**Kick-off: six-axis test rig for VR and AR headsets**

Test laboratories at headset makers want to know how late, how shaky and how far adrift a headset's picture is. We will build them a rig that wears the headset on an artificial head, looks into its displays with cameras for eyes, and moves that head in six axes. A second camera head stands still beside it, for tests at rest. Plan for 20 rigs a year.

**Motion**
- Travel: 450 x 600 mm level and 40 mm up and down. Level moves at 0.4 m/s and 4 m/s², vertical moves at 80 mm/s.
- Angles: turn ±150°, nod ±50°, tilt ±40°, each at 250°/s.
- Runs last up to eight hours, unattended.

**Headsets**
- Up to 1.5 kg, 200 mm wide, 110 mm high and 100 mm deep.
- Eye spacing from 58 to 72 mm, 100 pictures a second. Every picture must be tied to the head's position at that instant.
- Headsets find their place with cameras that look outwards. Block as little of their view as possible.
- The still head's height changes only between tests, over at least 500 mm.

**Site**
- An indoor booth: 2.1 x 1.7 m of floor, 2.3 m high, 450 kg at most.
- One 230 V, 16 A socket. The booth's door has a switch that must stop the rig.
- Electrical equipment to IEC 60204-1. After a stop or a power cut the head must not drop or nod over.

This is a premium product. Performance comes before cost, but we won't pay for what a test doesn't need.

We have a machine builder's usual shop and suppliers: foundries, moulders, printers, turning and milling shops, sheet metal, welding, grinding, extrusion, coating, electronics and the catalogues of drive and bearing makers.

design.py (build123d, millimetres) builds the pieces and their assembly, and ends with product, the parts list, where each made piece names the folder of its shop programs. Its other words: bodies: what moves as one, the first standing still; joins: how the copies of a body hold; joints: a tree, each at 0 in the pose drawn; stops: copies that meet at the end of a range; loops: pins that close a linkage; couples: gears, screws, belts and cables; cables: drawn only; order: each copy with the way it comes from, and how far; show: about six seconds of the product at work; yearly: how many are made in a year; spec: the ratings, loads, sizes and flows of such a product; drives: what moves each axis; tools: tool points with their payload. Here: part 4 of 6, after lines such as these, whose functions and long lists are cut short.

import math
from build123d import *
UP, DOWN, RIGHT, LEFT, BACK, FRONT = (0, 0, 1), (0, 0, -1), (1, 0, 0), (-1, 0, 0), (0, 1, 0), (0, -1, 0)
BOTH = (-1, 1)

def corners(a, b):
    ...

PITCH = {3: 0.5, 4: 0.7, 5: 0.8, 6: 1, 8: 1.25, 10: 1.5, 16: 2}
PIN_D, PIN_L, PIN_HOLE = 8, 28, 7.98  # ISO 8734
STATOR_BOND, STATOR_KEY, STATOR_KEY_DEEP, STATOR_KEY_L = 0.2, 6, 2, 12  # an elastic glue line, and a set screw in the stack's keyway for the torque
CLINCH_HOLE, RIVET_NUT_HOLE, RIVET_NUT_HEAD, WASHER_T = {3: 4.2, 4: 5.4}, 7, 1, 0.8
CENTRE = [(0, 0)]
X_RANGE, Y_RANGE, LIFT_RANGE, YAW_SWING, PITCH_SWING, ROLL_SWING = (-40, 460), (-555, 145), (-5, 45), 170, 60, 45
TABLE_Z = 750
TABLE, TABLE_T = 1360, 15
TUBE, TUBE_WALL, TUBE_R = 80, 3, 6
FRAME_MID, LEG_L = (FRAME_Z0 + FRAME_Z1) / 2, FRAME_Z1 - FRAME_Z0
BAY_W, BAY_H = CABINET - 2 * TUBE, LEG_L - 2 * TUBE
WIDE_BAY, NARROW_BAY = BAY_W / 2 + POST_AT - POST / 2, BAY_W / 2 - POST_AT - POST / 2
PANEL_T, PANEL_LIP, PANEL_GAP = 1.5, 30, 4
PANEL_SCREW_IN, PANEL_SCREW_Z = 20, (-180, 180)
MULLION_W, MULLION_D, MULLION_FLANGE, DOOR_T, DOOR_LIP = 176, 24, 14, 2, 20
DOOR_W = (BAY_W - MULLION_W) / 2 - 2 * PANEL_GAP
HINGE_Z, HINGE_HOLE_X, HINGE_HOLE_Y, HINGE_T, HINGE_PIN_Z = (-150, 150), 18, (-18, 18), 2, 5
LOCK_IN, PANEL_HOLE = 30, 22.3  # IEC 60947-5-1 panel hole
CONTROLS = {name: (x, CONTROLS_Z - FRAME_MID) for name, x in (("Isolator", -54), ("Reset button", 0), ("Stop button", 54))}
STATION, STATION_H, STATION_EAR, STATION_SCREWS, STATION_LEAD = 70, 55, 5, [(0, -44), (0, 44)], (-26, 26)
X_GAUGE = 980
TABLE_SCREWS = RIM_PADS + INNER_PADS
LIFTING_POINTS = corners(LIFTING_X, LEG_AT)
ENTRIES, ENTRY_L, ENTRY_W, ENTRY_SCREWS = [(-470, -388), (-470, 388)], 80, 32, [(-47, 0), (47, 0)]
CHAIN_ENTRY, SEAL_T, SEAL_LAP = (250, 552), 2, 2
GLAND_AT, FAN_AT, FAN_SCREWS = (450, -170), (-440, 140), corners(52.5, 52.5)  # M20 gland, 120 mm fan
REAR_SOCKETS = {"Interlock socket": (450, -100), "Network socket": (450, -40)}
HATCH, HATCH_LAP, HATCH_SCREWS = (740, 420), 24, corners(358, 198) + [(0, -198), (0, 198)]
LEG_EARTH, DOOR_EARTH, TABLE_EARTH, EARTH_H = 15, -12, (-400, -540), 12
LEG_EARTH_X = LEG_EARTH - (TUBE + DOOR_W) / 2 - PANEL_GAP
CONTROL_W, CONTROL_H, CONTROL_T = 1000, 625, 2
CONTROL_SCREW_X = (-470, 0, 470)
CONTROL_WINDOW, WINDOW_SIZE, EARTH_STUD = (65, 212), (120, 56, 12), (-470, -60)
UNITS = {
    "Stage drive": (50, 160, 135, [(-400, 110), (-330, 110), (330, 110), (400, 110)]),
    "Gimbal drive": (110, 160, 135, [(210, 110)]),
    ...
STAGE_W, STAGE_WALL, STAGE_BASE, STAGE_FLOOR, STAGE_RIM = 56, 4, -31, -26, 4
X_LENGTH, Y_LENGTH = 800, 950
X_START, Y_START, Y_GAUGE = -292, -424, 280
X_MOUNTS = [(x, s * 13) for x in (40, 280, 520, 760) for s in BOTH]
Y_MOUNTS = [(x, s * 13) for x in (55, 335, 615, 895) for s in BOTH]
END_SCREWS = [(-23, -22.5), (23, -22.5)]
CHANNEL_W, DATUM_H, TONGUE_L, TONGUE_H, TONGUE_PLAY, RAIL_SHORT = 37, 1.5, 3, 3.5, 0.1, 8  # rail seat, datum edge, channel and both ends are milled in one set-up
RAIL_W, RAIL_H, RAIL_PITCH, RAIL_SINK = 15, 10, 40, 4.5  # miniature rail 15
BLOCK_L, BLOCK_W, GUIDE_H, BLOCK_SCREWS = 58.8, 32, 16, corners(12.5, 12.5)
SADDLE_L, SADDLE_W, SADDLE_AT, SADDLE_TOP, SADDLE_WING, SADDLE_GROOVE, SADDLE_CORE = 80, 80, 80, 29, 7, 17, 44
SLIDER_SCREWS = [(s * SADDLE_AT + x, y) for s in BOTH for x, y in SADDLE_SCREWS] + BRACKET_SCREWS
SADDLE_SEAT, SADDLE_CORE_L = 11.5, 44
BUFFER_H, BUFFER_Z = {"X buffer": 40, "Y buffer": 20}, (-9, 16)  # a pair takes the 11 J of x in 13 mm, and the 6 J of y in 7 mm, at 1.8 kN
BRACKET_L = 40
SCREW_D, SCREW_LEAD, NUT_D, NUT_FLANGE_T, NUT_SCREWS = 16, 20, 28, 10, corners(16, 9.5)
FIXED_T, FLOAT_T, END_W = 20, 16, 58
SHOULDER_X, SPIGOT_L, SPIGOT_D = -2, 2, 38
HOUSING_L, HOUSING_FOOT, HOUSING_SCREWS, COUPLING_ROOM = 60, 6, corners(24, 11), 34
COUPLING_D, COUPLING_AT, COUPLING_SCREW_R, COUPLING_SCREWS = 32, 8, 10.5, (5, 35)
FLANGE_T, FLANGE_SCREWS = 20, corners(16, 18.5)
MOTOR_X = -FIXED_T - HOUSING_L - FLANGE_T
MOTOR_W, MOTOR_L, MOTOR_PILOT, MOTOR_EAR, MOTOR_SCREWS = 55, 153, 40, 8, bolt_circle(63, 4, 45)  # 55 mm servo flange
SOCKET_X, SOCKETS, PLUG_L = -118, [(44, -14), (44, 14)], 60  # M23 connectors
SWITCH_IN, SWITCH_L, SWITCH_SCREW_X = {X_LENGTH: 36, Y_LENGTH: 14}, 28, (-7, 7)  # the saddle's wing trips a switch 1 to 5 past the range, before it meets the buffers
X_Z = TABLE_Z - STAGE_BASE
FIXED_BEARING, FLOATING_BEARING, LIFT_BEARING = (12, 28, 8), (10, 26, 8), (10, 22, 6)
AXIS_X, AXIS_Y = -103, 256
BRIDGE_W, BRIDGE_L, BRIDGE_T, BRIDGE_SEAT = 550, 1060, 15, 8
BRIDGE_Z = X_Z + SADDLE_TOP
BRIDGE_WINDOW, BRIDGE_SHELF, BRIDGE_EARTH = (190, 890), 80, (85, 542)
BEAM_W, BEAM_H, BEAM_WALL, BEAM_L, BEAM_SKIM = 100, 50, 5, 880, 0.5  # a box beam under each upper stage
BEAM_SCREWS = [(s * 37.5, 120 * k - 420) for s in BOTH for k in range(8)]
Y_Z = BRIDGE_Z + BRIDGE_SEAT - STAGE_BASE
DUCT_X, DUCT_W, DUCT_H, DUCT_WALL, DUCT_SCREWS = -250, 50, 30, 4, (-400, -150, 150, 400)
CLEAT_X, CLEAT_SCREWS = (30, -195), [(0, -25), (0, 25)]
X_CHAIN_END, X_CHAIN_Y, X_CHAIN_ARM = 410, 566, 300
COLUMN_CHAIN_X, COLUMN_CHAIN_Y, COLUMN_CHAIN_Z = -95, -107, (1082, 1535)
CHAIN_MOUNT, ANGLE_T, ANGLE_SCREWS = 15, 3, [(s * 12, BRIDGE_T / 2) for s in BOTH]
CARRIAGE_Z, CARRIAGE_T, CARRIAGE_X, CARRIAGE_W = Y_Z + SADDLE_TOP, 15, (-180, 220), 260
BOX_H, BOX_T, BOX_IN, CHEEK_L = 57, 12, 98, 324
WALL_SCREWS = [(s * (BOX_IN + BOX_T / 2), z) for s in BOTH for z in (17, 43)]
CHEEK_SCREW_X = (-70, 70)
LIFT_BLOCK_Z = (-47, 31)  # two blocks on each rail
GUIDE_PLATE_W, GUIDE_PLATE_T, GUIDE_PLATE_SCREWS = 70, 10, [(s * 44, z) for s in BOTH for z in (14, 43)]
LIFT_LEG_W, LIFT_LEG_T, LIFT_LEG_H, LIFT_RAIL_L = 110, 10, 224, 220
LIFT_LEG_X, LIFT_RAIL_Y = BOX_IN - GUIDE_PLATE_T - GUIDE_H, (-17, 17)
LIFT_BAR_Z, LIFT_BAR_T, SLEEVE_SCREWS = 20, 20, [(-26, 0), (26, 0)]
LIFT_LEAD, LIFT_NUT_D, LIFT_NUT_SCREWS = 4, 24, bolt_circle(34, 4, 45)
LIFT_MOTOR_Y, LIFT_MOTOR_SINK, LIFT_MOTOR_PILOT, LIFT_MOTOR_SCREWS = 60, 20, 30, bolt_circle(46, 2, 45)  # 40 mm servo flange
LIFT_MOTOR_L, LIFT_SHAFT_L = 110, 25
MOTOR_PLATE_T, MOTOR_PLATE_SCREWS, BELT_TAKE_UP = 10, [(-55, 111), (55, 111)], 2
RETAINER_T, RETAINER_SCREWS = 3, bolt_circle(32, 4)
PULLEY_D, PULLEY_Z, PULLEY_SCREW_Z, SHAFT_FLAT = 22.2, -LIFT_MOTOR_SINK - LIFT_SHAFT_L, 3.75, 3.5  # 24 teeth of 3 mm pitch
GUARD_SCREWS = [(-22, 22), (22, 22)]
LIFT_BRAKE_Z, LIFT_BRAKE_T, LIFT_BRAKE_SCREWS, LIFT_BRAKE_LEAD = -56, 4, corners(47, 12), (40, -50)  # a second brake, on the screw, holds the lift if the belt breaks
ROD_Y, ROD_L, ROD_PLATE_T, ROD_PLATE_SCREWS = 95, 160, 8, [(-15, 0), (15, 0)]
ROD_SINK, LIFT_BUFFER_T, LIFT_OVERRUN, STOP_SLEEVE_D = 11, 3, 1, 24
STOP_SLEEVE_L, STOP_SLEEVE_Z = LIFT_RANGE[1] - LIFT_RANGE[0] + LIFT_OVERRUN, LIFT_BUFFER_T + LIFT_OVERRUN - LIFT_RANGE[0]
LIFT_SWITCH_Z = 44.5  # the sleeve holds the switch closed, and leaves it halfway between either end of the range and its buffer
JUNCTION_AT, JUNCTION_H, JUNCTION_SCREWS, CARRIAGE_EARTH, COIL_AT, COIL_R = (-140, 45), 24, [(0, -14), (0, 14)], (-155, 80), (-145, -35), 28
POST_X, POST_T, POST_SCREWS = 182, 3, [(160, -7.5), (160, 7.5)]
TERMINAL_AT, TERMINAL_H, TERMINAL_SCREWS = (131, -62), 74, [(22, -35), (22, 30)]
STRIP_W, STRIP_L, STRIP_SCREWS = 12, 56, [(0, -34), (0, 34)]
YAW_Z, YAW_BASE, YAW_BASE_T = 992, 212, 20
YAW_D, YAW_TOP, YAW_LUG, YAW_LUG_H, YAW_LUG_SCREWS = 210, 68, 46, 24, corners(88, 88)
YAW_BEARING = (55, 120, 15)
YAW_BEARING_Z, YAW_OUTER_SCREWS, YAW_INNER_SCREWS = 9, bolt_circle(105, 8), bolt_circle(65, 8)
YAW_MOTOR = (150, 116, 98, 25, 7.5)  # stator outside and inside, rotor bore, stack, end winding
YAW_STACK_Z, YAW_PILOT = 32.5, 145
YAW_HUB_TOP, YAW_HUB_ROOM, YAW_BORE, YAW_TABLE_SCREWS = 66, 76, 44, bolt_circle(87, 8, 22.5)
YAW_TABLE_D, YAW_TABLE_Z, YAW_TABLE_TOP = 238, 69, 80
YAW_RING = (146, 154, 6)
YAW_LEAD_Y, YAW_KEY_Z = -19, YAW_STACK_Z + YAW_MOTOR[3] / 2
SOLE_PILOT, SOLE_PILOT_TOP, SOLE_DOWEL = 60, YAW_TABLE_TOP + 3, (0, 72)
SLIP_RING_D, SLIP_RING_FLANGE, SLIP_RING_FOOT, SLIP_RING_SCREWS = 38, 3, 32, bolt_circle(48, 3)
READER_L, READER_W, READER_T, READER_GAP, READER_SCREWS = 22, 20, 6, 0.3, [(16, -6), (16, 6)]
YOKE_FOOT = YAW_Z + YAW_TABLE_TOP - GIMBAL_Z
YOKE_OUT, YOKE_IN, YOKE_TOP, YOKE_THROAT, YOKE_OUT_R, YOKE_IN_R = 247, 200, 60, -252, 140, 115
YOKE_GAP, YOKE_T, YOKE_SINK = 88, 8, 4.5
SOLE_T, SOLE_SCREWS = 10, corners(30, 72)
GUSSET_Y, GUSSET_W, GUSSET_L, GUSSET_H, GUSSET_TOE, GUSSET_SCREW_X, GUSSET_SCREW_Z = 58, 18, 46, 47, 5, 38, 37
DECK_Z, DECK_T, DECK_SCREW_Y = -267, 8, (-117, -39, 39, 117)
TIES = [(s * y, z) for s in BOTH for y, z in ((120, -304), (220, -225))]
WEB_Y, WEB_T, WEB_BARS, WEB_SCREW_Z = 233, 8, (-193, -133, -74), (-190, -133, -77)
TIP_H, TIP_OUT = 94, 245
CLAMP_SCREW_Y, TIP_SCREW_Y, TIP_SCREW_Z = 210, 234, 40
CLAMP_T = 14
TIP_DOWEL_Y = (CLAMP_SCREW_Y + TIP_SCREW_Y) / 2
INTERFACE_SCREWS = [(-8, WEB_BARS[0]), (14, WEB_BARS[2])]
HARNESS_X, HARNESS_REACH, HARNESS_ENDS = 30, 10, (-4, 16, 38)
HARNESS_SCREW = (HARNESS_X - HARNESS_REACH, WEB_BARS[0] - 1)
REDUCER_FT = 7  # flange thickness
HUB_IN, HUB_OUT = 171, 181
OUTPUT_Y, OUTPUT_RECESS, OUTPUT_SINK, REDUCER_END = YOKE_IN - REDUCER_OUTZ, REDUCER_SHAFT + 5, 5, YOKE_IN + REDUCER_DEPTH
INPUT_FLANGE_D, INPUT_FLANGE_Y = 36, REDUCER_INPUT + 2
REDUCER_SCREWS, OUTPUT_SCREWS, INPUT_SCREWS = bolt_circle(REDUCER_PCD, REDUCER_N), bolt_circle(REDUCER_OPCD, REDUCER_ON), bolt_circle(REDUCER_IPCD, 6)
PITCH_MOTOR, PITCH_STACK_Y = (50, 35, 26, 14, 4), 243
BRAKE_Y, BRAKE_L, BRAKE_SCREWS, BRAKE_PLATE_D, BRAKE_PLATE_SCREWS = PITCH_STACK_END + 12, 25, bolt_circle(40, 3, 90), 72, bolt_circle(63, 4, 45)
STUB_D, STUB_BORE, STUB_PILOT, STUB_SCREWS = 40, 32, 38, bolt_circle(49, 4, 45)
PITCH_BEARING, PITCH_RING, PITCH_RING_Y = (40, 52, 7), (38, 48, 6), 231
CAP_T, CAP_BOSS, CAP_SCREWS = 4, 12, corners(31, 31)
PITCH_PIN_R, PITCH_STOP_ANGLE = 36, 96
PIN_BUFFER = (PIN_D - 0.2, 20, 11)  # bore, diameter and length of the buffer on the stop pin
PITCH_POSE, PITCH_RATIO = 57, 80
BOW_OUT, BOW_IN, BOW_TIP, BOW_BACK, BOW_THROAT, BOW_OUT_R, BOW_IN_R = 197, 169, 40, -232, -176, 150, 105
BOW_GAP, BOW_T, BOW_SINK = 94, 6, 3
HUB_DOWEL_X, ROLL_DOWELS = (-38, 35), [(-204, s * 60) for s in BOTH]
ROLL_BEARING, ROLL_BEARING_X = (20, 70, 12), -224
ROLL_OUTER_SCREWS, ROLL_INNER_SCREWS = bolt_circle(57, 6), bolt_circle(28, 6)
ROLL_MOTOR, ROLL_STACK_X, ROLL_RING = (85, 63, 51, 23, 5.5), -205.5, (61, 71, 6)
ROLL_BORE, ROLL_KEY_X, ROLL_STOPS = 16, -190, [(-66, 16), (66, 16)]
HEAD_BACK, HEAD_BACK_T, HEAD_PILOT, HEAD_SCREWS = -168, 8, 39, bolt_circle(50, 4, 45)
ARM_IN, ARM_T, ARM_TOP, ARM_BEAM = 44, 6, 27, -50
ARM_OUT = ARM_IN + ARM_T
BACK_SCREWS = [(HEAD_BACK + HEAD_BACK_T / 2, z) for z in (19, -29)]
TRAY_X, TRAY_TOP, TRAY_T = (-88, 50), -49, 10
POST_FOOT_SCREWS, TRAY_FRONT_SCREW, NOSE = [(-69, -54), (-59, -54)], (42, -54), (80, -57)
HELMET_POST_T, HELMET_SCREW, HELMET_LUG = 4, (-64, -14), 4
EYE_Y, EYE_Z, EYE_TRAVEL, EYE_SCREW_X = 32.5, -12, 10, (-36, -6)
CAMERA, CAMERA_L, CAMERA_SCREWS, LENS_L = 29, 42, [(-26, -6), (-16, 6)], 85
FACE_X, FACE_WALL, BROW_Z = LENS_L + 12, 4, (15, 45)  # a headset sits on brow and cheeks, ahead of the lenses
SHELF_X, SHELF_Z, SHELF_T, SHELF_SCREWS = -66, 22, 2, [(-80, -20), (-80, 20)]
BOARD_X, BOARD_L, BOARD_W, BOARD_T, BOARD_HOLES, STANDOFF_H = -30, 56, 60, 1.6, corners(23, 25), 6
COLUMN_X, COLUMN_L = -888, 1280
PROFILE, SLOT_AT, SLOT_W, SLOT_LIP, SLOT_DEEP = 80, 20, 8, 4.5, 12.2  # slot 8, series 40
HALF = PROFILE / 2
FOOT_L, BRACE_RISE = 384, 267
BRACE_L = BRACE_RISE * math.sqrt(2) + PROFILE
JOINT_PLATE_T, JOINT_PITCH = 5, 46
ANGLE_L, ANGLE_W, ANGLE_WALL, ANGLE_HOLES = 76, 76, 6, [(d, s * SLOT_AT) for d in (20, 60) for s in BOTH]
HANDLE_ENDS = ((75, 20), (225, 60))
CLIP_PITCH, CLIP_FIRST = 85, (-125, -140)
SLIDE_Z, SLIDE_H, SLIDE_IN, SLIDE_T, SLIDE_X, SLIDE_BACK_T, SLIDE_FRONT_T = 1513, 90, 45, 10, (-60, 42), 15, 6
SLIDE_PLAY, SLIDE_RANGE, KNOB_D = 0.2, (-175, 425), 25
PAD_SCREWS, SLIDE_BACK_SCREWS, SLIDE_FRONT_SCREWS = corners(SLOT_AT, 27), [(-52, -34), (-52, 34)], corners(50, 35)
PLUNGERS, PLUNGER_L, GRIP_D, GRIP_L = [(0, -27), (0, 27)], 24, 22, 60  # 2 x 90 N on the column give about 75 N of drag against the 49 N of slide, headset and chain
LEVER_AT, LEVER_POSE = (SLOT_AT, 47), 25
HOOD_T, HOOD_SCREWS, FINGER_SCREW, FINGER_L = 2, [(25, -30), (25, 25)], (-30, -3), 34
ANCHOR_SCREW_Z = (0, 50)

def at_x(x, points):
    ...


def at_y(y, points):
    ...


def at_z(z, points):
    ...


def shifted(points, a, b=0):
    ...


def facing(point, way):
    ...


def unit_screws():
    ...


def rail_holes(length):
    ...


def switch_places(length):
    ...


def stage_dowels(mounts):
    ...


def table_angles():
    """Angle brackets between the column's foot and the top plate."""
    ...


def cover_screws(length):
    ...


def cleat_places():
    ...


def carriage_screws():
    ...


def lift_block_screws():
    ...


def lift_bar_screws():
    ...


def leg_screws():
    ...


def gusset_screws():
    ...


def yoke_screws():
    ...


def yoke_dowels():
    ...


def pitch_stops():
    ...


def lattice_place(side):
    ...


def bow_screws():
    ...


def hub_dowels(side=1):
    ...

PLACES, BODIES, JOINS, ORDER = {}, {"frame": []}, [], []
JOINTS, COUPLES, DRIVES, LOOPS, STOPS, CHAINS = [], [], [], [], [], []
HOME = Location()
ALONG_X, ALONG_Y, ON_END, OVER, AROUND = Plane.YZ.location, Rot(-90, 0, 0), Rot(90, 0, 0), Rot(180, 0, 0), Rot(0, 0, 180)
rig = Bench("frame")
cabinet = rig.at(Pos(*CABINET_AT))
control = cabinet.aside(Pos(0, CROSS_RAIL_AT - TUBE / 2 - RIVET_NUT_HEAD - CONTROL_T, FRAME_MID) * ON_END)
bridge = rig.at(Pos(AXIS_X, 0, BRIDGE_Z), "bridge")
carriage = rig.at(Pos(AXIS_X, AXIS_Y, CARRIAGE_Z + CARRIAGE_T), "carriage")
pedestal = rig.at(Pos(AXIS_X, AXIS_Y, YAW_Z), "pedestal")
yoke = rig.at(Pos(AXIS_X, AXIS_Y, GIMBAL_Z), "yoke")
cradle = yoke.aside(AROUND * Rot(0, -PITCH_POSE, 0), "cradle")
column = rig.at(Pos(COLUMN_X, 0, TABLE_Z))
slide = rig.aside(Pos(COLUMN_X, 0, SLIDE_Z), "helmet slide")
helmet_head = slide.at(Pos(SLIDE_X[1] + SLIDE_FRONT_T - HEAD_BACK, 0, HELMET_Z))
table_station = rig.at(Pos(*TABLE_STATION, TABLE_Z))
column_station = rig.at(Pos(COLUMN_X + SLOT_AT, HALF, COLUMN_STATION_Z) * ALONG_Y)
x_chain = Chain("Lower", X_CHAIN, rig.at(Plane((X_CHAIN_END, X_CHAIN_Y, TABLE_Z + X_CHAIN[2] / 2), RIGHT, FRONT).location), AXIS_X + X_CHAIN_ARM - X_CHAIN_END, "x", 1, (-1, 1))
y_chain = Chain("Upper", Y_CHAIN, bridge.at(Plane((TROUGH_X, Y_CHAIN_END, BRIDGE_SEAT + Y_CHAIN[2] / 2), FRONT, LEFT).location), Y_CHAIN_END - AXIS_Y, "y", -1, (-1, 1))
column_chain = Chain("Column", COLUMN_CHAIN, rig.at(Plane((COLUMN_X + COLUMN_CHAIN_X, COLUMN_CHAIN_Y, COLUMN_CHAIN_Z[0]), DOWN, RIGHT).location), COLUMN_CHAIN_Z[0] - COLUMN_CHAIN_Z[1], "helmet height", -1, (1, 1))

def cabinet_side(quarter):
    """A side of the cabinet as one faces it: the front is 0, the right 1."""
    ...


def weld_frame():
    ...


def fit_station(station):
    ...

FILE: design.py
def fit_out_cabinet():
    panel = control.fit("Control panel")
    control.clinch(4, panel, at_z(-CONTROL_T, [EARTH_STUD, *unit_screws()]))
    control.fit("Edge guard", Pos(*CONTROL_WINDOW), UP, 10, snap=panel)
    for name, (*_, places) in UNITS.items():
        control.put([control.place(name, Pos(*at)) for at in places])
    control.screw("Button", 4, 8, at_z(2, unit_screws()))
    control.earth((*EARTH_STUD, 0), UP)
    cabinet.take("control panel", control, FRONT, 10)
    cabinet.reach_in((0, 0, TABLE_Z))
    rig.at(control.frame).bond(5, 16, [(x, s * (BAY_H + TUBE) / 2, 0) for x in CONTROL_SCREW_X for s in BOTH])
    cabinet.reach_in((0, -125, 0), (0, 0, TABLE_Z), steps=2)
    for name, quarter, x, width in (("Fan panel", 1, 0, BAY_W), ("Rear panel", 2, 0, BAY_W), ("Wide panel", 3, (BAY_W - WIDE_BAY) / 2, WIDE_BAY), ("Narrow panel", 3, (NARROW_BAY - BAY_W) / 2, NARROW_BAY)):
        side = cabinet_side(quarter).at(Pos(x, 0))
        if name == "Rear panel":
            pressed = side.aside()
            pressed.clinch(4, pressed.fit(name), at_z(-PANEL_T, HATCH_SCREWS))
            side.take("rear panel", pressed)
        else:
            side.fit(name)
        for s in BOTH:
            side.bond(5, 16, [(s * (width / 2 - RIVET_NUT_HEAD - PANEL_T), y, -PANEL_SCREW_IN) for y in PANEL_SCREW_Z], (-s, 0, 0))
            side.reach_in((-20 * s, 0, -100), (0, TABLE_Z, 0), steps=2)
    front, right, rear = map(cabinet_side, range(3))
    right.fit("Fan", Pos(*FAN_AT, -PANEL_T), DOWN)
    right.screw("Button", 4, 10, at_z(0, shifted(FAN_SCREWS, *FAN_AT)))
    rear.fit("Cable gland", Pos(*GLAND_AT))
    rear.set("Gland nut", [(*GLAND_AT, -PANEL_T)], DOWN, 100)
    rear.put([rear.place(name, Pos(*at)) for name, at in REAR_SOCKETS.items()])
    rear.set("Panel nut", at_z(-PANEL_T, REAR_SOCKETS.values()), DOWN, 100)
    rear.fit("Service hatch")
    rear.bond(4, 8, at_z(PANEL_T, HATCH_SCREWS))
    for name, at in CONTROLS.items():
        front.fit(name, Pos(*at))
        front.fit(f"{name} contacts", Pos(*at), DOWN)
        front.reach_in((0, TABLE_Z, 0))
    for name, turn in (("left door", HOME), ("right door", AROUND)):
        opening = front.at(turn * Pos(-(MULLION_W + DOOR_W) / 2 - PANEL_GAP, 0))
        door, pin, lock = opening.aside(body=name), -(DOOR_W + PANEL_GAP) / 2, (DOOR_W / 2 - LOCK_IN, 0, 0)
        front.fit("Door seal", turn * Pos(-(MULLION_W + MULLION_FLANGE) / 2, 0, DOOR_T - MULLION_D), glue="Mullion-1")
        opening.earth((LEG_EARTH_X, 0, -TUBE), DOWN)
        cabinet.reach_in((0, 20, 0), opening.way((80, 0, 0)), (0, 0, TABLE_Z), steps=2)
        sheet, hinge_screws = door.fit("Door"), [(pin + HINGE_HOLE_X, y + dy) for y in HINGE_Z for dy in HINGE_HOLE_Y]
        door.clinch(4, sheet, at_z(-DOOR_T, hinge_screws))
        door.clinch(4, sheet, [(-DOOR_W / 2, 0, DOOR_EARTH)], LEFT)
        door.earth((DOOR_T - DOOR_W / 2, 0, DOOR_EARTH), RIGHT)
        DOORS.append((opening, door))
        for y in HINGE_Z:
            door.put([door.place("Door leaf", Pos(pin, y)), door.place("Frame leaf", Pos(pin, y), "frame")])
        door.screw("Button", 4, 8, at_z(HINGE_T, hinge_screws))
        opening.take("door", door)
        opening.screw("Button", 4, 8, [(pin - HINGE_HOLE_X, y + dy, HINGE_T) for y in HINGE_Z for dy in HINGE_HOLE_Y])
        latch = opening.put([door.place("Lock body", Pos(lock)), door.place("Lock cam", Pos(lock), f"{name} cam")], DOWN)
        opening.reach_in((0, TABLE_Z if turn is HOME else -TABLE_Z, 0))
        opening.fit("Panel nut", Pos(lock), body=name)
        opening.joint(name, "hinge", name, (pin, HINGE_Z[0], HINGE_PIN_Z), FRONT, (0, 180), after={f"{name} lock": 90})
        door.joint(f"{name} lock", "hinge", f"{name} cam", lock, UP, (0, 90), holds_by=latch)
    table = rig.aside(Pos(0, 0, TABLE_Z))
    table.fit("Top plate")
    table.earth((*TABLE_EARTH, -TABLE_T), DOWN)
    rig.take("top plate", table)
    cabinet.screw("Sunk", 10, 30, at_z(TABLE_Z, TABLE_SCREWS))
    cabinet.screw("Cap", 16, 25, at_z(TABLE_Z - TABLE_T, LIFTING_POINTS))
    for name, at in zip(("Near", "Far", "Chain"), (*ENTRIES, CHAIN_ENTRY)):
        rig.fit(f"{name} entry seal", Pos(*at, TABLE_Z))
    rig.put([rig.place("Cable entry", Pos(*at, TABLE_Z)) for at in (*ENTRIES, CHAIN_ENTRY)])
    rig.screw("Cap", 4, 16, [p for at in (*ENTRIES, CHAIN_ENTRY) for p in at_z(TABLE_Z + 6, shifted(ENTRY_SCREWS, *at))])
    fit_station(table_station)


def build_stage(stage, name, axis, length, mounts, mount_screw, slider, moving, switch_side, plug_side, doweled_to):
    """One ball-screw stage, with its slider so far from the motor end. One of a pair is doweled; the other is run parallel to it before it is tightened. Gives its motor's two parts."""
    spindle = f"{name} screw"
    stage.fit(f"{axis.upper()} stage body")
    if doweled_to:
        stage.dowel(doweled_to, at_z(STAGE_BASE, stage_dowels(mounts)), UP, STAGE_FLOOR - STAGE_BASE)
    stage.screw("Button", 5, mount_screw, at_z(STAGE_FLOOR, mounts))
    stage.fit(f"{axis.upper()} guide rail", Pos(length / 2, 0, STAGE_FLOOR))
    stage.screw("Cap", 3, 10, at_z(STAGE_FLOOR + RAIL_H - RAIL_SINK, shifted(rail_holes(length - RAIL_SHORT), length / 2)))
    carried = stage.at(Pos(slider, 0), moving)
    carried.put([carried.place("Guide block", Pos(s * SADDLE_AT, 0, STAGE_FLOOR)) for s in BOTH], RIGHT, length - slider + 2 * SADDLE_AT)

    drive = carried.aside()
    screw, nut = drive.put([stage.place(f"{axis.upper()} ball screw", HOME, spindle), drive.place(f"{axis.upper()} ball nut", Pos(-BRACKET_L / 2, 0))])
    drive.fit("Nut bracket", HOME, RIGHT, length)
    drive.screw("Cap", 4, 20, at_x(-BRACKET_L / 2 - NUT_FLANGE_T, NUT_SCREWS), LEFT)
    stage.take("ball screw", drive)
    carried.put([carried.place("Saddle", Pos(s * SADDLE_AT, 0)) for s in BOTH])
    carried.screw("Cap", 3, 25, [p for s in BOTH for p in at_z(SADDLE_SEAT, shifted(BLOCK_SCREWS, s * SADDLE_AT))])

    end = stage.aside()
    fixed = end.fit("Fixed bearing block")
    for x in (SHOULDER_X - FIXED_BEARING[2], SPIGOT_L - FIXED_T):
        end.bearing("Fixed bearing", Pos(x, 0) * ALONG_X, LEFT, spindle)
    stage.take("bearing block", end, LEFT, 70)
    stage.screw("Cap", 4, 25, at_x(5 - FIXED_T, END_SCREWS), LEFT)
    JOINS.append([stage.bearing("Floating bearing", Pos(length + 1, 0) * ALONG_X, RIGHT, spindle), screw, "press"])
    floating = stage.fit("Floating bearing block", Pos(length, 0), RIGHT, 70)
    stage.screw("Cap", 4, 20, at_x(length + FLOAT_T - 5, END_SCREWS), RIGHT)
    buffer = f"{axis.upper()} buffer"
    for x, stop in ((BUFFER_H[buffer] / 2, fixed), (length - BUFFER_H[buffer] / 2, floating)):
        stage.fit(buffer, Pos(x, 0), glue=stop)
    stage.fit("Lock nut M12", facing((SPIGOT_L - FIXED_T, 0, 0), LEFT), LEFT, 50, spindle)
    stage.fit("Bearing shim", facing((SPIGOT_L - FIXED_T, 0, 0), LEFT), LEFT, 50)
    stage.fit("Coupling housing", Pos(-FIXED_T, 0) * Rot(90 - 90 * switch_side, 0, 0), LEFT, 50)
    stage.screw("Cap", 4, 16, at_x(-FIXED_T - HOUSING_FOOT, HOUSING_SCREWS), LEFT)
    coupling = stage.fit("Bellows coupling", Pos(MOTOR_X + COUPLING_AT, 0) * ALONG_X, LEFT, 40, spindle, clamp=screw)
    stage.fit("Motor flange", Pos(MOTOR_X, 0) * Rot(90 - 90 * switch_side, 0, 0), LEFT, 30)
    stage.screw("Cap", 3, 25, at_x(MOTOR_X + 4, FLANGE_SCREWS), LEFT)
    motor = stage.at(Pos(MOTOR_X, 0) * Rot(90 - 90 * plug_side, 0, 0))
    parts = motor.put([motor.place("Stage motor"), motor.place("Stage motor shaft", ALONG_X, spindle, clamp=coupling)], LEFT, 30)
    motor.screw("Cap", 5, 20, at_x(-MOTOR_EAR, MOTOR_SCREWS), LEFT)
    motor.put([motor.place("Motor plug", Pos(SOCKET_X, y, z)) for y, z in SOCKETS], RIGHT, 12)

    stage.fit(f"{axis.upper()} stage cover")
    stage.screw("Button", 3, 8, cover_screws(length))
    side = stage.at(Pos(0, switch_side * STAGE_W / 2) * Rot(-90 * switch_side, 0, 0))
    side.put([side.place("Limit switch", Pos(x, 0)) for x in switch_places(length)], UP, 20)
    side.screw("Button", 3, 12, [(x + dx, 0, 8) for x in switch_places(length) for dx in SWITCH_SCREW_X])
    stage.joint(spindle, "hinge", spindle, (-12, 0, 0), RIGHT)
    COUPLES.append({"follows": spindle, "drive": axis, "ratio": -360 / SCREW_LEAD, "between": [screw, nut], "unit": True})
    STAGES[name] = (motor, side, length)
    return parts


def build_gantry():
    deck = bridge.aside()
    deck.fit("Bridge plate")
    for s in BOTH:
        deck.fit("Bridge beam", Pos(s * Y_GAUGE / 2, 0), DOWN)
        deck.set("Cap screw M5x16", at_z(BEAM_SKIM - BEAM_WALL, shifted(BEAM_SCREWS, s * Y_GAUGE / 2)), DOWN, BEAM_H + 20)
    duct = deck.fit("Cable duct", Pos(DUCT_X, 0, BRIDGE_T))
    deck.bond(4, 20, [(DUCT_X, y, 0) for y in DUCT_SCREWS], DOWN)
    for s in BOTH:
        deck.fit("Duct guard", Pos(DUCT_X, s * BRIDGE_L / 2, BRIDGE_T + DUCT_H / 2) * Rot(-90 * s, 0, 0), (0, s, 0), 20, glue=duct)
    deck.earth((*BRIDGE_EARTH, BRIDGE_T), UP)
    for at in cleat_places():
        deck.fit("Cable clamp", Pos(*at, BRIDGE_T))
        deck.screw("Button", 4, 20, at_z(BRIDGE_T + 12, shifted(CLEAT_SCREWS, *at)))
    angle = deck.at(Pos(BRIDGE_W / 2, X_CHAIN_Y))
    sheet = angle.fit("Chain angle", HOME, RIGHT)
    angle.screw("Button", 5, 12, at_x(ANGLE_T, ANGLE_SCREWS), RIGHT)
    x_chain.fix_end(-1, angle, sheet, ANGLE_T)
    x_chain.fix_end(0, rig)
    for name, s in (("far x", 1), ("near x", -1)):
        motor = build_stage(rig.at(Pos(X_START, s * X_GAUGE / 2, X_Z)), name, "x", X_LENGTH, X_MOUNTS, 16, AXIS_X - X_START, "bridge", 1, -s, s < 0 and "Top plate-1")
    rig.joint("x", "slide", "bridge", (AXIS_X, -X_GAUGE / 2, X_Z + STAGE_FLOOR + RAIL_H), RIGHT, X_RANGE)
    DRIVES.append({"joint": "x", "by": motor, "rated": 700, "peak": 2000, "speed": 500})
    bridge.take("bridge", deck)
    bridge.screw("Cap", 5, 20, at_z(BRIDGE_T - 6, [p for s in BOTH for p in shifted(SLIDER_SCREWS, 0, s * X_GAUGE / 2)]))
    x_chain.close("bridge")
    y_chain.fix_end(0, bridge)
    for name, s in (("right y", 1), ("left y", -1)):
        stage = bridge.at(Pos(s * Y_GAUGE / 2, Y_START, Y_Z - BRIDGE_Z) * Rot(0, 0, 90))
        motor = build_stage(stage, name, "y", Y_LENGTH, Y_MOUNTS, 12, AXIS_Y - Y_START, "carriage", -1, s, s < 0 and "Bridge plate-1")
    bridge.joint("y", "slide", "carriage", (-Y_GAUGE / 2, AXIS_Y, Y_Z - BRIDGE_Z + STAGE_FLOOR + RAIL_H), BACK, Y_RANGE)
    DRIVES.append({"joint": "y", "by": motor, "rated": 700, "peak": 2000, "speed": 500})


def build_lift():
    deck = carriage.aside()
    deck.fit("Carriage plate")
    for z in (-12, -6):
        deck.bearing("Lift bearing", Pos(0, 0, z), UP, "lift screw")
    deck.fit("Bearing retainer")
    deck.screw("Button", 3, 10, at_z(RETAINER_T, RETAINER_SCREWS))
    screw, nut = deck.put([deck.place("Lift screw", AROUND, "lift screw"), deck.place("Lift nut", Pos(0, 0, LIFT_BAR_Z), "pedestal")])
    deck.fit("Lock nut M10", facing((0, 0, -12), DOWN), DOWN, 40, "lift screw")
    seat_at = Pos(0, LIFT_MOTOR_Y, -LIFT_MOTOR_SINK)
    rods = [(0, s * ROD_Y) for s in BOTH]
    for z, way in ((0, UP), (ROD_SINK - CARRIAGE_T, DOWN)):
        deck.set("Lift buffer", at_z(z, rods), way, glue="Carriage plate-1")
    mount = deck.aside()
    mount.fit("Motor plate")
    motor = mount.put([mount.place("Lift motor", seat_at), mount.place("Lift motor shaft", seat_at * OVER, "lift motor")])
    mount.at(seat_at).screw("Cap", 4, 10, at_z(5, LIFT_MOTOR_SCREWS))
    deck.take("lift motor", mount, DOWN, LIFT_MOTOR_L + 10)
    deck.screw("Button", 5, 25, at_z(0, MOTOR_PLATE_SCREWS))  # a driver reaches them from above, beside the yaw unit
    wheels = deck.aside(Pos(0, 0, PULLEY_Z))
    pulleys = wheels.put([wheels.place("Pulley", Pos(0, y) * (HOME if y else AROUND), body) for y, body in ((LIFT_MOTOR_Y, "lift motor"), (0, "lift screw"))])
    belt = wheels.place("Lift belt", Pos(0, LIFT_MOTOR_Y / 2, 9.3))
    wheels.steps.append({"put": [belt], "in_place": "wound"})
    deck.take("belt drive", wheels, DOWN, 30)
    for y, body in ((LIFT_MOTOR_Y, "lift motor"), (0, "lift screw")):
        hub = deck.at(Pos(0, y, PULLEY_Z + PULLEY_SCREW_Z) * (HOME if y else AROUND), body)
        hub.screw("Set", 4, 4, [(SHAFT_FLAT + 4, 0, 0)], RIGHT)
        hub.screw("Set", 4, 4, [(0, 8, 0)], BACK)
        carriage.joint(body, "hinge", body, (0, y, -6), UP)
    deck.fit("Belt guard", HOME, DOWN)
    deck.screw("Button", 4, 10, at_z(-CARRIAGE_T - 3, GUARD_SCREWS), DOWN)
    deck.fit("Lift brake bracket", HOME, DOWN)
    deck.screw("Button", 4, 10, at_z(-CARRIAGE_T - LIFT_BRAKE_T, LIFT_BRAKE_SCREWS), DOWN)
    brake_at = deck.at(Pos(0, 0, LIFT_BRAKE_Z + BRAKE_Y) * ALONG_Y)
    brake_at.put([brake_at.place("Brake body"), brake_at.place("Brake disc", HOME, "lift screw")], BACK)
    brake_at.screw("Cap", 3, 30, at_y(BRAKE_Y + BRAKE_L, BRAKE_SCREWS), BACK)
    carriage.take("carriage", deck)
    carriage.screw("Cap", 5, 20, at_z(-6, carriage_screws()))

    legs = pedestal.aside()
    walls = legs.at(pedestal.frame.inverse() * carriage.frame, "carriage")
    walls.fit("Lift bar", Pos(0, 0, LIFT_BAR_Z), body="pedestal")
    for turn in (HOME, AROUND):
        leg, wall = legs.at(turn), walls.at(turn)
        leg.fit("Lift leg", HOME, RIGHT)
        leg.screw("Cap", 5, 16, at_x(LIFT_LEG_X - 5.5, lift_bar_screws()), RIGHT)
        for y in LIFT_RAIL_Y:
            rail = leg.at(Pos(LIFT_LEG_X, y, LIFT_RAIL_L / 2 - LIFT_LEG_H) * Rot(0, 90, 0))
            rail.fit("Lift guide rail")
            rail.screw("Cap", 3, 12, at_z(RAIL_H - RAIL_SINK, rail_holes(LIFT_RAIL_L)))
            for z in LIFT_BLOCK_Z:
                wall.fit("Guide block", Pos(LIFT_LEG_X, y, z) * Rot(0, 90, 0), UP, 140 - z)
        wall.fit("Guide plate", HOME, RIGHT)
        wall.screw("Cap", 3, 10, at_x(BOX_IN - 3.5, lift_block_screws()), RIGHT)
        wall.fit("Carriage wall", HOME, RIGHT)
        wall.screw("Cap", 5, 16, at_x(BOX_IN + BOX_T - 6, GUIDE_PLATE_SCREWS), RIGHT)
    carriage.take("lift frame", legs, UP, LIFT_LEG_H)
    bar = carriage.at(Pos(0, 0, LIFT_BAR_Z + LIFT_BAR_T), "pedestal")
    bar.screw("Cap", 4, 25, at_z(0, LIFT_NUT_SCREWS))
    bar.fit("Screw guard")
    bar.screw("Button", 3, 12, at_z(6, SLEEVE_SCREWS))
    for turn in (HOME, AROUND):
        cheek = carriage.at(turn * Pos(0, (BOX_T - CARRIAGE_W) / 2))
        if turn is HOME:
            fitted = cheek.aside()
            fitted.fit("Carriage cheek")
            switch = fitted.at(Plane((0, BOX_T / 2, LIFT_SWITCH_Z), UP, BACK).location)
            switch.fit("Lift limit switch")
            switch.screw("Button", 3, 12, [(x, 0, 8) for x in SWITCH_SCREW_X])
            cheek.take("cheek", fitted)
        else:
            cheek.fit("Carriage cheek")
        cheek.screw("Cap", 5, 50, [(x, 0, BOX_H - 17) for x in CHEEK_SCREW_X])
        cheek.screw("Cap", 5, 16, at_y(0, WALL_SCREWS), FRONT)
    carriage.fit("Sensor junction", Pos(*JUNCTION_AT))
    carriage.screw("Button", 4, 30, at_z(JUNCTION_H, shifted(JUNCTION_SCREWS, *JUNCTION_AT)))
    carriage.earth((*CARRIAGE_EARTH, 0), UP)
    for name, points in (("Terminal strip", STRIP_SCREWS), ("Terminal box", TERMINAL_SCREWS)):
        carriage.fit(name, Pos(*TERMINAL_AT))
        carriage.screw("Button", 4, 10, at_z(2, shifted(points, *TERMINAL_AT)))
    post = carriage.fit("Chain post")
    carriage.screw("Button", 5, 12, at_z(POST_T, POST_SCREWS))
    y_chain.fix_end(-1, carriage, post, POST_T)
    y_chain.close("carriage")

    top = pedestal.aside()
    top.fit("Yaw base")
    floor = CARRIAGE_Z + CARRIAGE_T - YAW_Z
    top.put([top.place("Rod plate", Pos(*at)) for at in rods], DOWN)
    top.screw("Cap", 4, 16, [p for at in rods for p in at_z(-ROD_PLATE_T, shifted(ROD_PLATE_SCREWS, *at))], DOWN)
    top.put([top.place("Stop rod", Pos(*at)) for at in rods], DOWN, 20)
    for z in (-ROD_PLATE_T, floor + STOP_SLEEVE_Z + STOP_SLEEVE_L + 4):
        top.set("Thin nut M8", at_z(z, rods), DOWN, ROD_L)
    top.put([top.place("Stop sleeve", Pos(*at, floor + STOP_SLEEVE_Z)) for at in rods], DOWN, ROD_L)
    pedestal.take("yaw base", top, UP, 120)
    pedestal.screw("Cap", 5, 25, at_z(YAW_BASE_T - 6, leg_screws()))
    under = floor + ROD_SINK - CARRIAGE_T - LIFT_BUFFER_T - LIFT_OVERRUN - LIFT_RANGE[1]
    for z in (under, under - 4):
        for x, y in rods:
            pedestal.set("Thin nut M8", [(x, y, z)], DOWN, z + ROD_L + 1)
            pedestal.reach_in((0, 10 * y, 0))  # each from its own end of the bridge, as the screw's brake hangs between the rods
    carriage.joint("z", "slide", "pedestal", (LIFT_LEG_X + RAIL_H, 0, sum(LIFT_BLOCK_Z) / 2), UP, LIFT_RANGE)
    COUPLES.append({"follows": "lift screw", "drive": "z", "ratio": -360 / LIFT_LEAD, "between": [screw, nut], "unit": True})
    COUPLES.append({"follows": "lift motor", "drive": "lift screw", "between": pulleys, "belt": belt})
    DRIVES.append({"joint": "z", "by": motor, "rated": 420, "peak": 1200, "speed": 100, "brake": True})


def fit_reader(bench, ring):
    reader = bench.at(Pos(ring[1] / 2 + READER_GAP, 0))
    reader.fit("Encoder reader", HOME, UP, 20)
    reader.screw("Cap", 3, 8, at_z(READER_T - 3.5, READER_SCREWS))


def build_yaw():
    turning = pedestal.at(body="yoke")
    pedestal.put([pedestal.place("Yaw bearing outer ring", Pos(0, 0, YAW_BEARING_Z)), turning.place("Yaw bearing inner ring", Pos(0, 0, YAW_BEARING_Z))])
    pedestal.screw("Cap", 5, 16, at_z(YAW_BEARING_Z + YAW_BEARING[2] - 5.5, YAW_OUTER_SCREWS))
    hub = turning.fit("Yaw hub")
    turning.screw("Cap", 5, 20, at_z(YAW_BEARING_Z + YAW_BEARING[2] + 8, YAW_INNER_SCREWS))
    rotor = turning.fit("Yaw rotor", Pos(0, 0, YAW_STACK_Z), glue=hub)
    case = pedestal.aside()
    stator = case.fit("Yaw stator", Pos(0, 0, YAW_STACK_Z), glue=case.fit("Yaw housing"))
    fit_reader(case.at(Pos(0, 0, YAW_TOP - READER_T)), YAW_RING)
    case.set("Set screw M6x12", [(0, YAW_MOTOR[0] / 2 - STATOR_KEY_DEEP + STATOR_KEY_L, YAW_KEY_Z)], BACK, 40)
    pedestal.take("yaw housing", case)
    pedestal.screw("Cap", 6, 30, at_z(YAW_BASE_T + YAW_LUG_H - 6.5, YAW_LUG_SCREWS))
    top = turning.aside()
    table = top.fit("Yaw table")
    top.fit("Yaw encoder ring", Pos(0, 0, YAW_TABLE_Z - YAW_RING[2]), DOWN, glue=table)
    top.dowel(table, at_z(YAW_TABLE_TOP, [SOLE_DOWEL]))
    turning.take("yaw table", top)
    turning.screw("Sunk", 5, 25, at_z(YAW_TABLE_TOP, YAW_TABLE_SCREWS))
    turning.put([turning.place("Slip ring housing"), pedestal.place("Slip ring core")])  # nothing winds up, so yaw needs no hard stop; but it coasts after a trip and still lacks the braking that it needs before release
    turning.screw("Button", 3, 8, at_z(SOLE_PILOT_TOP + SLIP_RING_FLANGE, SLIP_RING_SCREWS))
    pedestal.joint("yaw", "hinge", "yoke", (0, 0, YAW_BEARING_Z + 7), UP, (-YAW_SWING, YAW_SWING))
    DRIVES.append({"joint": "yaw", "by": [stator, rotor], "rated": 9, "peak": 25, "speed": 300})


def eye_of(head, side):
    return head.at(body=f"{head.body} {'left' if side > 0 else 'right'} eye")


def build_head(head, helmeted):
    """The camera head: with a face rest in the gimbal, and under the helmet on the column."""
    head.fit("Head back", HOME, RIGHT)
    head.screw("Cap", 6, 14, at_x(HEAD_BACK + HEAD_BACK_T, HEAD_SCREWS), RIGHT)
    deck = head.aside()
    floor = deck.fit("Head tray")
    for s in BOTH:
        name = eye_of(head, s).body
        eye = deck.aside(Pos(0, s * EYE_Y), name)
        eye.fit("Camera slide")
        eye.fit("Camera", Pos(0, 0, EYE_Z))
        eye.screw("Cap", 3, 16, at_z(TRAY_TOP + 10, CAMERA_SCREWS), DOWN)
        eye.fit("Eye lens", Pos(0, 0, EYE_Z), RIGHT)
        deck.take("eye", eye)
        locks = deck.at(body=eye.body).screw("Cap", 4, 20, [(x, s * EYE_Y, TRAY_TOP - TRAY_T) for x in EYE_SCREW_X], DOWN)
        head.joint(name, "slide", name, (EYE_SCREW_X[0], s * EYE_Y, TRAY_TOP), (0, s, 0), (-EYE_TRAVEL / 2, EYE_TRAVEL / 2), holds_by=[locks[0], floor])
    shelf = deck.aside()
    shelf.clinch(3, shelf.fit("Board shelf"), at_z(SHELF_Z - SHELF_T, shifted(BOARD_HOLES, BOARD_X)))
    deck.take("shelf", shelf)
    deck.screw("Button", 4, 10, at_z(TRAY_TOP + SHELF_T, SHELF_SCREWS))
    deck.set("Standoff", at_z(SHELF_Z, shifted(BOARD_HOLES, BOARD_X)))
    deck.fit("Trigger board", Pos(BOARD_X, 0, SHELF_Z + STANDOFF_H))
    deck.screw("Button", 3, 5, at_z(SHELF_Z + STANDOFF_H + BOARD_T, shifted(BOARD_HOLES, BOARD_X)))
    for s in BOTH:
        way = (0, s, 0)
        deck.fit("Head arm", Pos(0, s * (ARM_IN + ARM_T / 2)), way)
        if helmeted:
            deck.fit("Helmet post", Pos(0, s * (ARM_OUT + HELMET_POST_T / 2)), way)
            deck.screw("Button", 3, 12, at_y(s * ARM_OUT, [TRAY_FRONT_SCREW]), way)
    if not helmeted:
        deck.fit("Strap seat")
    for s in BOTH:
        deck.screw("Button", 3, 16, at_y(s * (ARM_OUT + (HELMET_POST_T if helmeted else FACE_WALL)), POST_FOOT_SCREWS), (0, s, 0))
    head.take("head", deck, RIGHT)
    if helmeted:
        head.fit("Helmet", HOME, UP, 150)
    else:
        head.fit("Face rest", HOME, RIGHT)
    for s in BOTH:
        way = (0, s, 0)
        head.screw("Button", 3, 12, at_y(s * ARM_OUT, BACK_SCREWS), way)
        if helmeted:
            head.screw("Button", 4, 8, at_y(s * (ARM_OUT + HELMET_LUG), [NOSE]) + at_y(s * (ARM_OUT + HELMET_POST_T + HELMET_LUG), [HELMET_SCREW]), way)
        else:
            head.screw("Button", 3, 16, at_y(s * (ARM_OUT + FACE_WALL), [TRAY_FRONT_SCREW]), way)
            head.set("Thumb screw", at_y(s * (ARM_OUT + FACE_WALL), [NOSE]), way)

def build_cradle():
    head = cradle.at(body="head")
    housing = cradle.fit("Roll housing")
    seat_at = Pos(ROLL_BEARING_X, 0) * ALONG_X
    cradle.put([cradle.place("Roll bearing outer ring", seat_at), head.place("Roll bearing inner ring", seat_at)], RIGHT)
    cradle.screw("Cap", 3, 16, at_x(ROLL_BEARING_X + ROLL_BEARING[2] - 3.5, ROLL_OUTER_SCREWS), RIGHT)
    stator = cradle.fit("Roll stator", Pos(ROLL_STACK_X, 0) * ALONG_X * Rot(0, 0, 90), RIGHT, glue=housing)
    cradle.set("Set screw M6x12", [(ROLL_KEY_X, STATOR_KEY_DEEP - STATOR_KEY_L - ROLL_MOTOR[0] / 2, 0)], FRONT, 40)
    spindle = head.aside()
    shaft = spindle.fit("Roll shaft")
    rotor = spindle.fit("Roll rotor", Pos(ROLL_STACK_X, 0) * ALONG_X, LEFT, glue=shaft)
    spindle.fit("Roll encoder ring", Pos(BOW_THROAT, 0) * ALONG_X, RIGHT, glue=shaft)
    cradle.take("roll shaft", spindle, RIGHT)
    head.screw("Cap", 3, 12, at_x(ROLL_BEARING_X + ROLL_BEARING[2] + 6, ROLL_INNER_SCREWS), RIGHT)
    fit_reader(cradle.at(Pos(BOW_THROAT, 0) * ALONG_X), ROLL_RING)
    build_head(head, False)
    cradle.set("Long stop bolt", at_x(BOW_THROAT, ROLL_STOPS), RIGHT)
    for way, turn in ((DOWN, OVER), (UP, HOME)):
        cradle.fit("Cradle bow", turn * Pos(0, 0, BOW_GAP / 2), way)
    doweled = {housing: ROLL_DOWELS, cradle.fit("Cable hub", HOME, BACK): hub_dowels(1), cradle.fit("Drive hub", OVER, FRONT): hub_dowels(-1)}
    for s in BOTH:
        for piece, points in doweled.items():
            cradle.dowel(piece, at_z(s * BOW_GAP / 2, points), (0, 0, s))
        cradle.fit("Cradle lattice", lattice_place(s), (0, s, 0))
    for s in BOTH:
        cradle.screw("Cap", 4, 10, at_z(s * (BOW_GAP / 2 + BOW_T - BOW_SINK), bow_screws()), (0, 0, s))
    pin = cradle.set("Stop pin", [(-PITCH_PIN_R, HUB_IN, 0)], BACK, press="Cable hub-1")
    stub = cradle.fit("Pitch stub", HOME, BACK)
    cradle.screw("Cap", 4, 16, at_y(HUB_IN, STUB_SCREWS), FRONT)
    cradle.reach_in((100, 0, 0))
    cradle.set("Pin buffer", [(-PITCH_PIN_R, HUB_IN + PIN_L - PIN_BUFFER[2], 0)], BACK, 60, press=pin)
    cradle.joint("roll", "hinge", "head", (ROLL_BEARING_X + 6, 0, 0), RIGHT, (-ROLL_SWING, ROLL_SWING))
    DRIVES.append({"joint": "roll", "by": [stator, rotor], "rated": 2.4, "peak": 6.7, "speed": 300})

    near = yoke.aside(AROUND)
    near.fit("Bearing tip")
    JOINS.append([near.bearing("Pitch bearing", Pos(0, YOKE_IN + 1) * ALONG_Y, FRONT, "cradle"), stub, "press"])
    near.set("Short stop bolt", at_y(YOKE_IN, pitch_stops()), FRONT)
    fit_reader(near.at(Plane((0, PITCH_RING_Y, 0), DOWN, BACK).location), PITCH_RING)
    cradle.take("bearing tip", near, BACK)
    cradle.fit("Pitch encoder ring", Pos(0, PITCH_RING_Y) * ALONG_Y, BACK, glue=stub)

    far, tilt, flange = yoke.aside(), Rot(0, PITCH_POSE, 0), Pos(0, YOKE_IN) * ON_END
    spinning = far.at(body="pitch rotor")
    tip = far.fit("Drive tip")
    gear = far.put([far.place("Reducer housing", flange), far.place("Reducer output", tilt * flange, "cradle"), spinning.place("Reducer input", flange)], FRONT)
    far.screw("Cap", 3, 16, at_y(YOKE_IN - REDUCER_FT, REDUCER_SCREWS), FRONT)
    shaft = spinning.fit("Rotor shaft", HOME, BACK)
    spinning.set("Cap screw M3x6", at_y(INPUT_FLANGE_Y, INPUT_SCREWS), BACK)
    rotor = spinning.fit("Pitch rotor", Pos(0, PITCH_STACK_Y) * ALONG_Y, BACK, glue=shaft)
    stator = far.fit("Pitch stator", Pos(0, PITCH_STACK_Y) * ALONG_Y, BACK, glue=tip)
    far.fit("Brake plate", HOME, BACK)
    far.put([far.place("Brake body"), spinning.place("Brake disc")], BACK)
    far.screw("Cap", 3, 30, at_y(BRAKE_Y + BRAKE_L, BRAKE_SCREWS), BACK)
    far.fit("Brake cover", HOME, BACK)
    far.screw("Cap", 3, 20, at_y(BRAKE_Y + 2.5, BRAKE_PLATE_SCREWS), BACK)
    cradle.take("drive tip", far, FRONT)
    cradle.screw("Cap", 3, 8, at_y(-HUB_IN - OUTPUT_SINK, OUTPUT_SCREWS), BACK)
    cradle.reach_in((0, 10, 0), (100, 0, 0))
    yoke.joint("pitch", "hinge", "cradle", (0, YOKE_IN - 10, 0), BACK, (-PITCH_SWING - PITCH_POSE, PITCH_SWING - PITCH_POSE))
    yoke.joint("pitch rotor", "hinge", "pitch rotor", (0, REDUCER_END - 10, 0), BACK)
    COUPLES.append({"follows": "pitch rotor", "drive": "pitch", "ratio": -PITCH_RATIO, "between": [gear[2], gear[1]], "unit": True})
    DRIVES.append({"joint": "pitch", "by": [stator, rotor], "rated": 16, "peak": 43, "speed": 300, "brake": True})


def build_yoke():
    face, sunk = YOKE_GAP / 2 + YOKE_T, YOKE_GAP / 2 + YOKE_T - YOKE_SINK
    yoke.fit("Yoke sole", Pos(0, 0, YOKE_FOOT))
    yoke.screw("Cap", 6, 16, at_z(YOKE_FOOT + SOLE_T - 4, SOLE_SCREWS))
    sides = [yoke.at(turn) for turn in (HOME, AROUND)]
    sides[0].fit("Yoke plate", Pos(YOKE_GAP / 2, 0))
    yoke.put([yoke.place("Yoke deck", Pos(0, 0, DECK_Z)), *(yoke.place("Yoke web", Pos(0, s * WEB_Y)) for s in BOTH)], LEFT)
    for side in sides:
        bend = side.aside()
        bend.fit("Yoke cover")
        bend.put([bend.place("Yoke tie", Pos(0, *at)) for at in TIES[2:]], LEFT)
        yoke.take("yoke cover", bend, LEFT)
    sides[1].fit("Yoke plate", Pos(YOKE_GAP / 2, 0))
    for side in sides:
        side.dowel("Yoke sole-1", at_x(YOKE_GAP / 2, yoke_dowels()[:1]), RIGHT)
        side.screw("Cap", 4, 12, at_x(sunk, [p for p in yoke_screws() if p[1] < -TIP_H / 2]), RIGHT)
        side.put([side.place("Yoke gusset", Pos(face, s * GUSSET_Y, YOKE_FOOT)) for s in BOTH], RIGHT)
        side.screw("Cap", 4, 16, [(face + 9, s * GUSSET_Y, YOKE_FOOT + GUSSET_SCREW_Z) for s in BOTH], RIGHT)
    yoke.screw("Cap", 4, 12, at_z(YOKE_FOOT + GUSSET_TOE, gusset_screws()))
    yoke.take("cradle", cradle, UP, 320)
    for tip, y in (("Bearing tip-1", -TIP_DOWEL_Y), ("Drive tip-1", TIP_DOWEL_Y)):
        for s in BOTH:
            yoke.dowel(tip, [(s * YOKE_GAP / 2, y, k * TIP_SCREW_Z) for k in BOTH], (s, 0, 0))
    sides[1].put([sides[1].place("Tip clamp", Pos(face, y, z) * (HOME if z > 0 else OVER)) for y, z in corners(CLAMP_SCREW_Y, TIP_SCREW_Z)], RIGHT)
    for side, length, x in zip(sides, (16, 25), (face, face + CLAMP_T - 5)):
        side.screw("Cap", 4, 12, at_x(sunk, corners(TIP_SCREW_Y, TIP_SCREW_Z)), RIGHT)
        side.screw("Cap", 4, length, at_x(x, corners(CLAMP_SCREW_Y, TIP_SCREW_Z)), RIGHT)
    end = yoke.at(Pos(0, -TIP_OUT) * ON_END)
    cap = end.fit("Tip cap")
    end.screw("Cap", 4, 12, at_z(CAP_BOSS - 7, CAP_SCREWS))
    end.fit("Cable guard", Pos(0, 0, CAP_T), glue=cap)
    low, high = map(Vector, at_y(-WEB_Y - WEB_T / 2, INTERFACE_SCREWS))
    yoke.fit("Encoder interface", Plane((low + high) / 2, high - low, FRONT).location, FRONT)
    yoke.screw("Button", 3, 8, at_y(-WEB_Y - WEB_T / 2 - 2, INTERFACE_SCREWS), FRONT)
    for across, s in ((-1, -1), (1, -1), (1, 1)):
        connector = yoke.at(Plane((across * HARNESS_X, s * (WEB_Y + WEB_T / 2), HARNESS_SCREW[1]), (-s, 0, 0), (0, s, 0)).location)
        connector.put([connector.place("Harness socket"), connector.place("Harness plug")])
        connector.screw("Button", 3, 8, [(across * s * HARNESS_REACH, 0, 2)])


brace = column.aside(Pos(HALF + BRACE_RISE / 2, 0, PROFILE + BRACE_RISE / 2) * Rot(0, -45, 0) * Pos(HALF, 0))


def clip_places():
    return [(s * SLOT_AT, -HALF, first + k * CLIP_PITCH) for s, first in zip(BOTH, CLIP_FIRST) for k in range(4)]


def build_column():
    upright, foot = column.aside(), column.aside(Pos(HALF, 0, HALF) * ALONG_X)
    post, _, strut = upright.fit("Column"), foot.fit("Column foot"), brace.fit("Brace")
    nuts = {upright: [], foot: [], brace: []}

    def slot_nuts(profile, bench, points, way, m=8):
        """Nuts in a profile's slots, under points of its face."""
        return [rig.place(f"Slot nut M{m}", Plane(bench.point(p), profile.way(UP), bench.way(way)).location * Pos(0, 0, -SLOT_LIP), bench.body) for p in points]

    floor_holes, wall_holes = at_z(0, ANGLE_HOLES), [(0, y, z) for z, y in ANGLE_HOLES]
    corner, angles = column.at(Pos(HALF, 0, PROFILE)), [column.at(where) for where in table_angles()]
    nuts[upright] += slot_nuts(upright, corner, wall_holes, RIGHT)
    nuts[foot] += slot_nuts(foot, corner, floor_holes, UP) + [nut for angle in angles[:2] for nut in slot_nuts(foot, angle, wall_holes, RIGHT)]
    plates = []
    for side in BOTH:
        for end, profile, x in ((1, upright, -SLOT_AT), (1, upright, SLOT_AT), (-1, foot, SLOT_AT)):
            joint = rig.at(brace.frame * Plane((x, side * HALF, end * (BRACE_L / 2 + x + SLOT_AT * math.sqrt(2) - JOINT_PITCH / 2)), (0, 0, end), (0, side, 0)).location)
            nuts[profile] += slot_nuts(profile, joint, [(JOINT_PITCH / 2, 0, 0)], UP)
            nuts[brace] += slot_nuts(brace, joint, [(-JOINT_PITCH / 2, 0, 0)], UP)
            plates.append(joint)
    anchor = column.at(Pos(0, 0, COLUMN_CHAIN_Z[0] - TABLE_Z))
    anchor_holes = [(-HALF, -SLOT_AT, z) for z in ANCHOR_SCREW_Z]
    knobs = [(-s * SLOT_AT, -HALF, SLIDE_Z - TABLE_Z + limit + s * (SLIDE_H + KNOB_D) / 2) for s, limit in zip(BOTH, SLIDE_RANGE)]
    nuts[foot] += slot_nuts(foot, column, at_y(-HALF, HANDLE_ENDS), FRONT)
    nuts[upright] += slot_nuts(upright, anchor, anchor_holes, LEFT) + slot_nuts(upright, column, knobs[:1], FRONT) + slot_nuts(upright, column_station, at_z(0, STATION_SCREWS), UP, 6)
    for profile in nuts:
        profile.put(nuts[profile], DOWN, 600)
    brace.put([brace.place("Cable clip", Plane(at, UP, FRONT).location, snap=strut) for at in clip_places()], FRONT, 20)

    def fit_angle(angle, wall_screw=16):
        angle.fit("Angle bracket")
        angle.screw("Button", 8, 16, at_z(ANGLE_WALL, ANGLE_HOLES))
        angle.screw("Button", 8, wall_screw, [(ANGLE_WALL, y, z) for _, y, z in wall_holes], RIGHT)

    column.take("column foot", foot)
    for angle, length in zip(angles, (16, 16, 20)):
        fit_angle(angle, length)
    column.take("column", upright, LEFT)
    fit_angle(corner)
    column.take("brace", brace, UP)
    for joint in plates:
        joint.fit("Joint plate", HOME, UP, 20)
        joint.screw("Button", 8, 16, [(s * JOINT_PITCH / 2, 0, JOINT_PLATE_T) for s in BOTH])
    low, high = map(Vector, at_y(-HALF, HANDLE_ENDS))
    column.fit("Handle", Plane((low + high) / 2, high - low, FRONT).location, FRONT)
    column.screw("Button", 8, 16, at_y(-HALF - 5, HANDLE_ENDS), FRONT)
    sheet = anchor.fit("Chain anchor", HOME, LEFT)
    anchor.screw("Button", 8, 12, [(x - HOOD_T, y, z) for x, y, z in anchor_holes], LEFT)
    column_chain.fix_end(0, column, sheet, HOOD_T)
    stops = column.set("Stop knob", knobs[:1], FRONT)
    fit_station(column_station)

    slide.fit("Slide back")
    for kind, turn in (("Slide", OVER), ("Slide clamp", HOME)):
        side = slide.at(turn)
        side.fit(f"{kind} side", HOME, FRONT)
        side.screw("Sunk", 5, 20, at_y(-SLIDE_IN - SLIDE_T, SLIDE_BACK_SCREWS), FRONT)
        pad = side.fit(f"{kind} pad", HOME, RIGHT)
        side.screw("Sunk", 4, 20, at_y(-SLIDE_IN - SLIDE_T, PAD_SCREWS), FRONT)
    slide.fit("Slide front", HOME, RIGHT)
    slide.screw("Sunk", 4, 16, at_x(SLIDE_X[1] + SLIDE_FRONT_T, SLIDE_FRONT_SCREWS), RIGHT)
    lever, = at_y(-SLIDE_IN - SLIDE_T, [LEVER_AT])
    slide.fit("Clamping lever", Plane(lever, LEFT, FRONT).location * Rot(0, 0, LEVER_POSE), FRONT, 40, "clamping lever")
    slide.put(slot_nuts(upright, slide, at_y(-HALF, [LEVER_AT]), FRONT, 6), BACK, 20)
    hood = slide.fit("Chain hood", HOME, LEFT)
    slide.screw("Button", 4, 10, at_x(SLIDE_X[0] - HOOD_T, HOOD_SCREWS), LEFT)
    slide.fit("Cable finger", Pos(SLIDE_X[0] - HOOD_T, *FINGER_SCREW), LEFT)
    slide.screw("Cap", 4, 45, at_x(SLIDE_X[0] - HOOD_T - FINGER_L, [FINGER_SCREW]), LEFT)
    column_chain.fix_end(-1, slide, hood, HOOD_T)
    build_head(helmet_head, True)
    column.take("helmet slide", slide, UP, 620)
    rear = rig.at(slide.frame, slide.body)
    rear.set("Spring plunger", at_y(HALF, PLUNGERS), BACK)
    rear.set("Slide grip", at_y(SLIDE_IN + SLIDE_T, CENTRE), BACK)
    column.put(slot_nuts(upright, column, knobs[1:], FRONT), UP, 60)
    stops += column.set("Stop knob", knobs[1:], FRONT)
    column_chain.close("helmet slide")
    rig.joint("helmet height", "slide", "helmet slide", (COLUMN_X, 0, SLIDE_Z), UP, SLIDE_RANGE, after={"clamping lever": 90}, holds_by=[pad, post])
    slide.joint("clamping lever", "screw", "clamping lever", lever, FRONT, (0, 90), pitch=PITCH[6])  # a quarter turn frees the slide; nothing keeps it from being unscrewed further
    STOPS.extend({"joint": "helmet height", "at": limit, "between": ["Slide clamp side-1", knob]} for limit, knob in zip(SLIDE_RANGE, stops))


STAGES, DOORS = {}, []
weld_frame()
fit_out_cabinet()
build_gantry()
build_lift()
build_yaw()
build_cradle()
build_yoke()
build_column()


# ---------------------------------------------------------------- cables

CABLES = []
GREY_CABLE, SENSOR_CABLE, BLACK_CABLE, EARTH_WIRE = "#d4d4d0 plastic", "#606062 plastic", "black rubber", "#9ab82e plastic"
UNDER_TABLE = FRAME_MID + CONTROL_WINDOW[1]


def lead(d, finish, *runs, sweep=5):
    """A cable along runs of corners, each rounded with a radius of up to so many diameters."""
    points, through = sum(runs, []), []
    for k, (body, point, way) in enumerate(points):
        before, after = point - points[max(k - 1, 0)][1], points[min(k + 1, len(points) - 1)][1] - point
        if way is not None or not (before.length and after.length):
            stations = [(point, (before + after).normalized() if way is None else way)]
        else:
            room = min(before.length * (0.95 if k == 1 else 0.49), after.length * (0.95 if k == len(points) - 2 else 0.49))
            back = min(room, max(d, sweep * d * math.tan(math.radians(before.get_angle(after)) / 2)))
            stations = [(point - before.normalized() * back, before.normalized()), (point + after.normalized() * back, after.normalized())]
        through += [[body, [round(v, 2) for v in at], [round(v, 4) for v in heading]] for at, heading in stations]
    CABLES.append({"d": d, "finish": finish, "through": through})


def terminal(name, end, shift=0, loom=200, k=0):
    """From the upper or lower terminals of a unit on the control panel, out to the loom."""
    _, height, depth, places = UNITS[name]
    x, y = places[k][0] + shift, places[k][1] + end * 0.35 * height
    return control.run((x, y, depth + 8), (x, y, loom))


def entry_place(k, cable):
    return ENTRIES[k][0] + cable[0], ENTRIES[k][1] + cable[1]
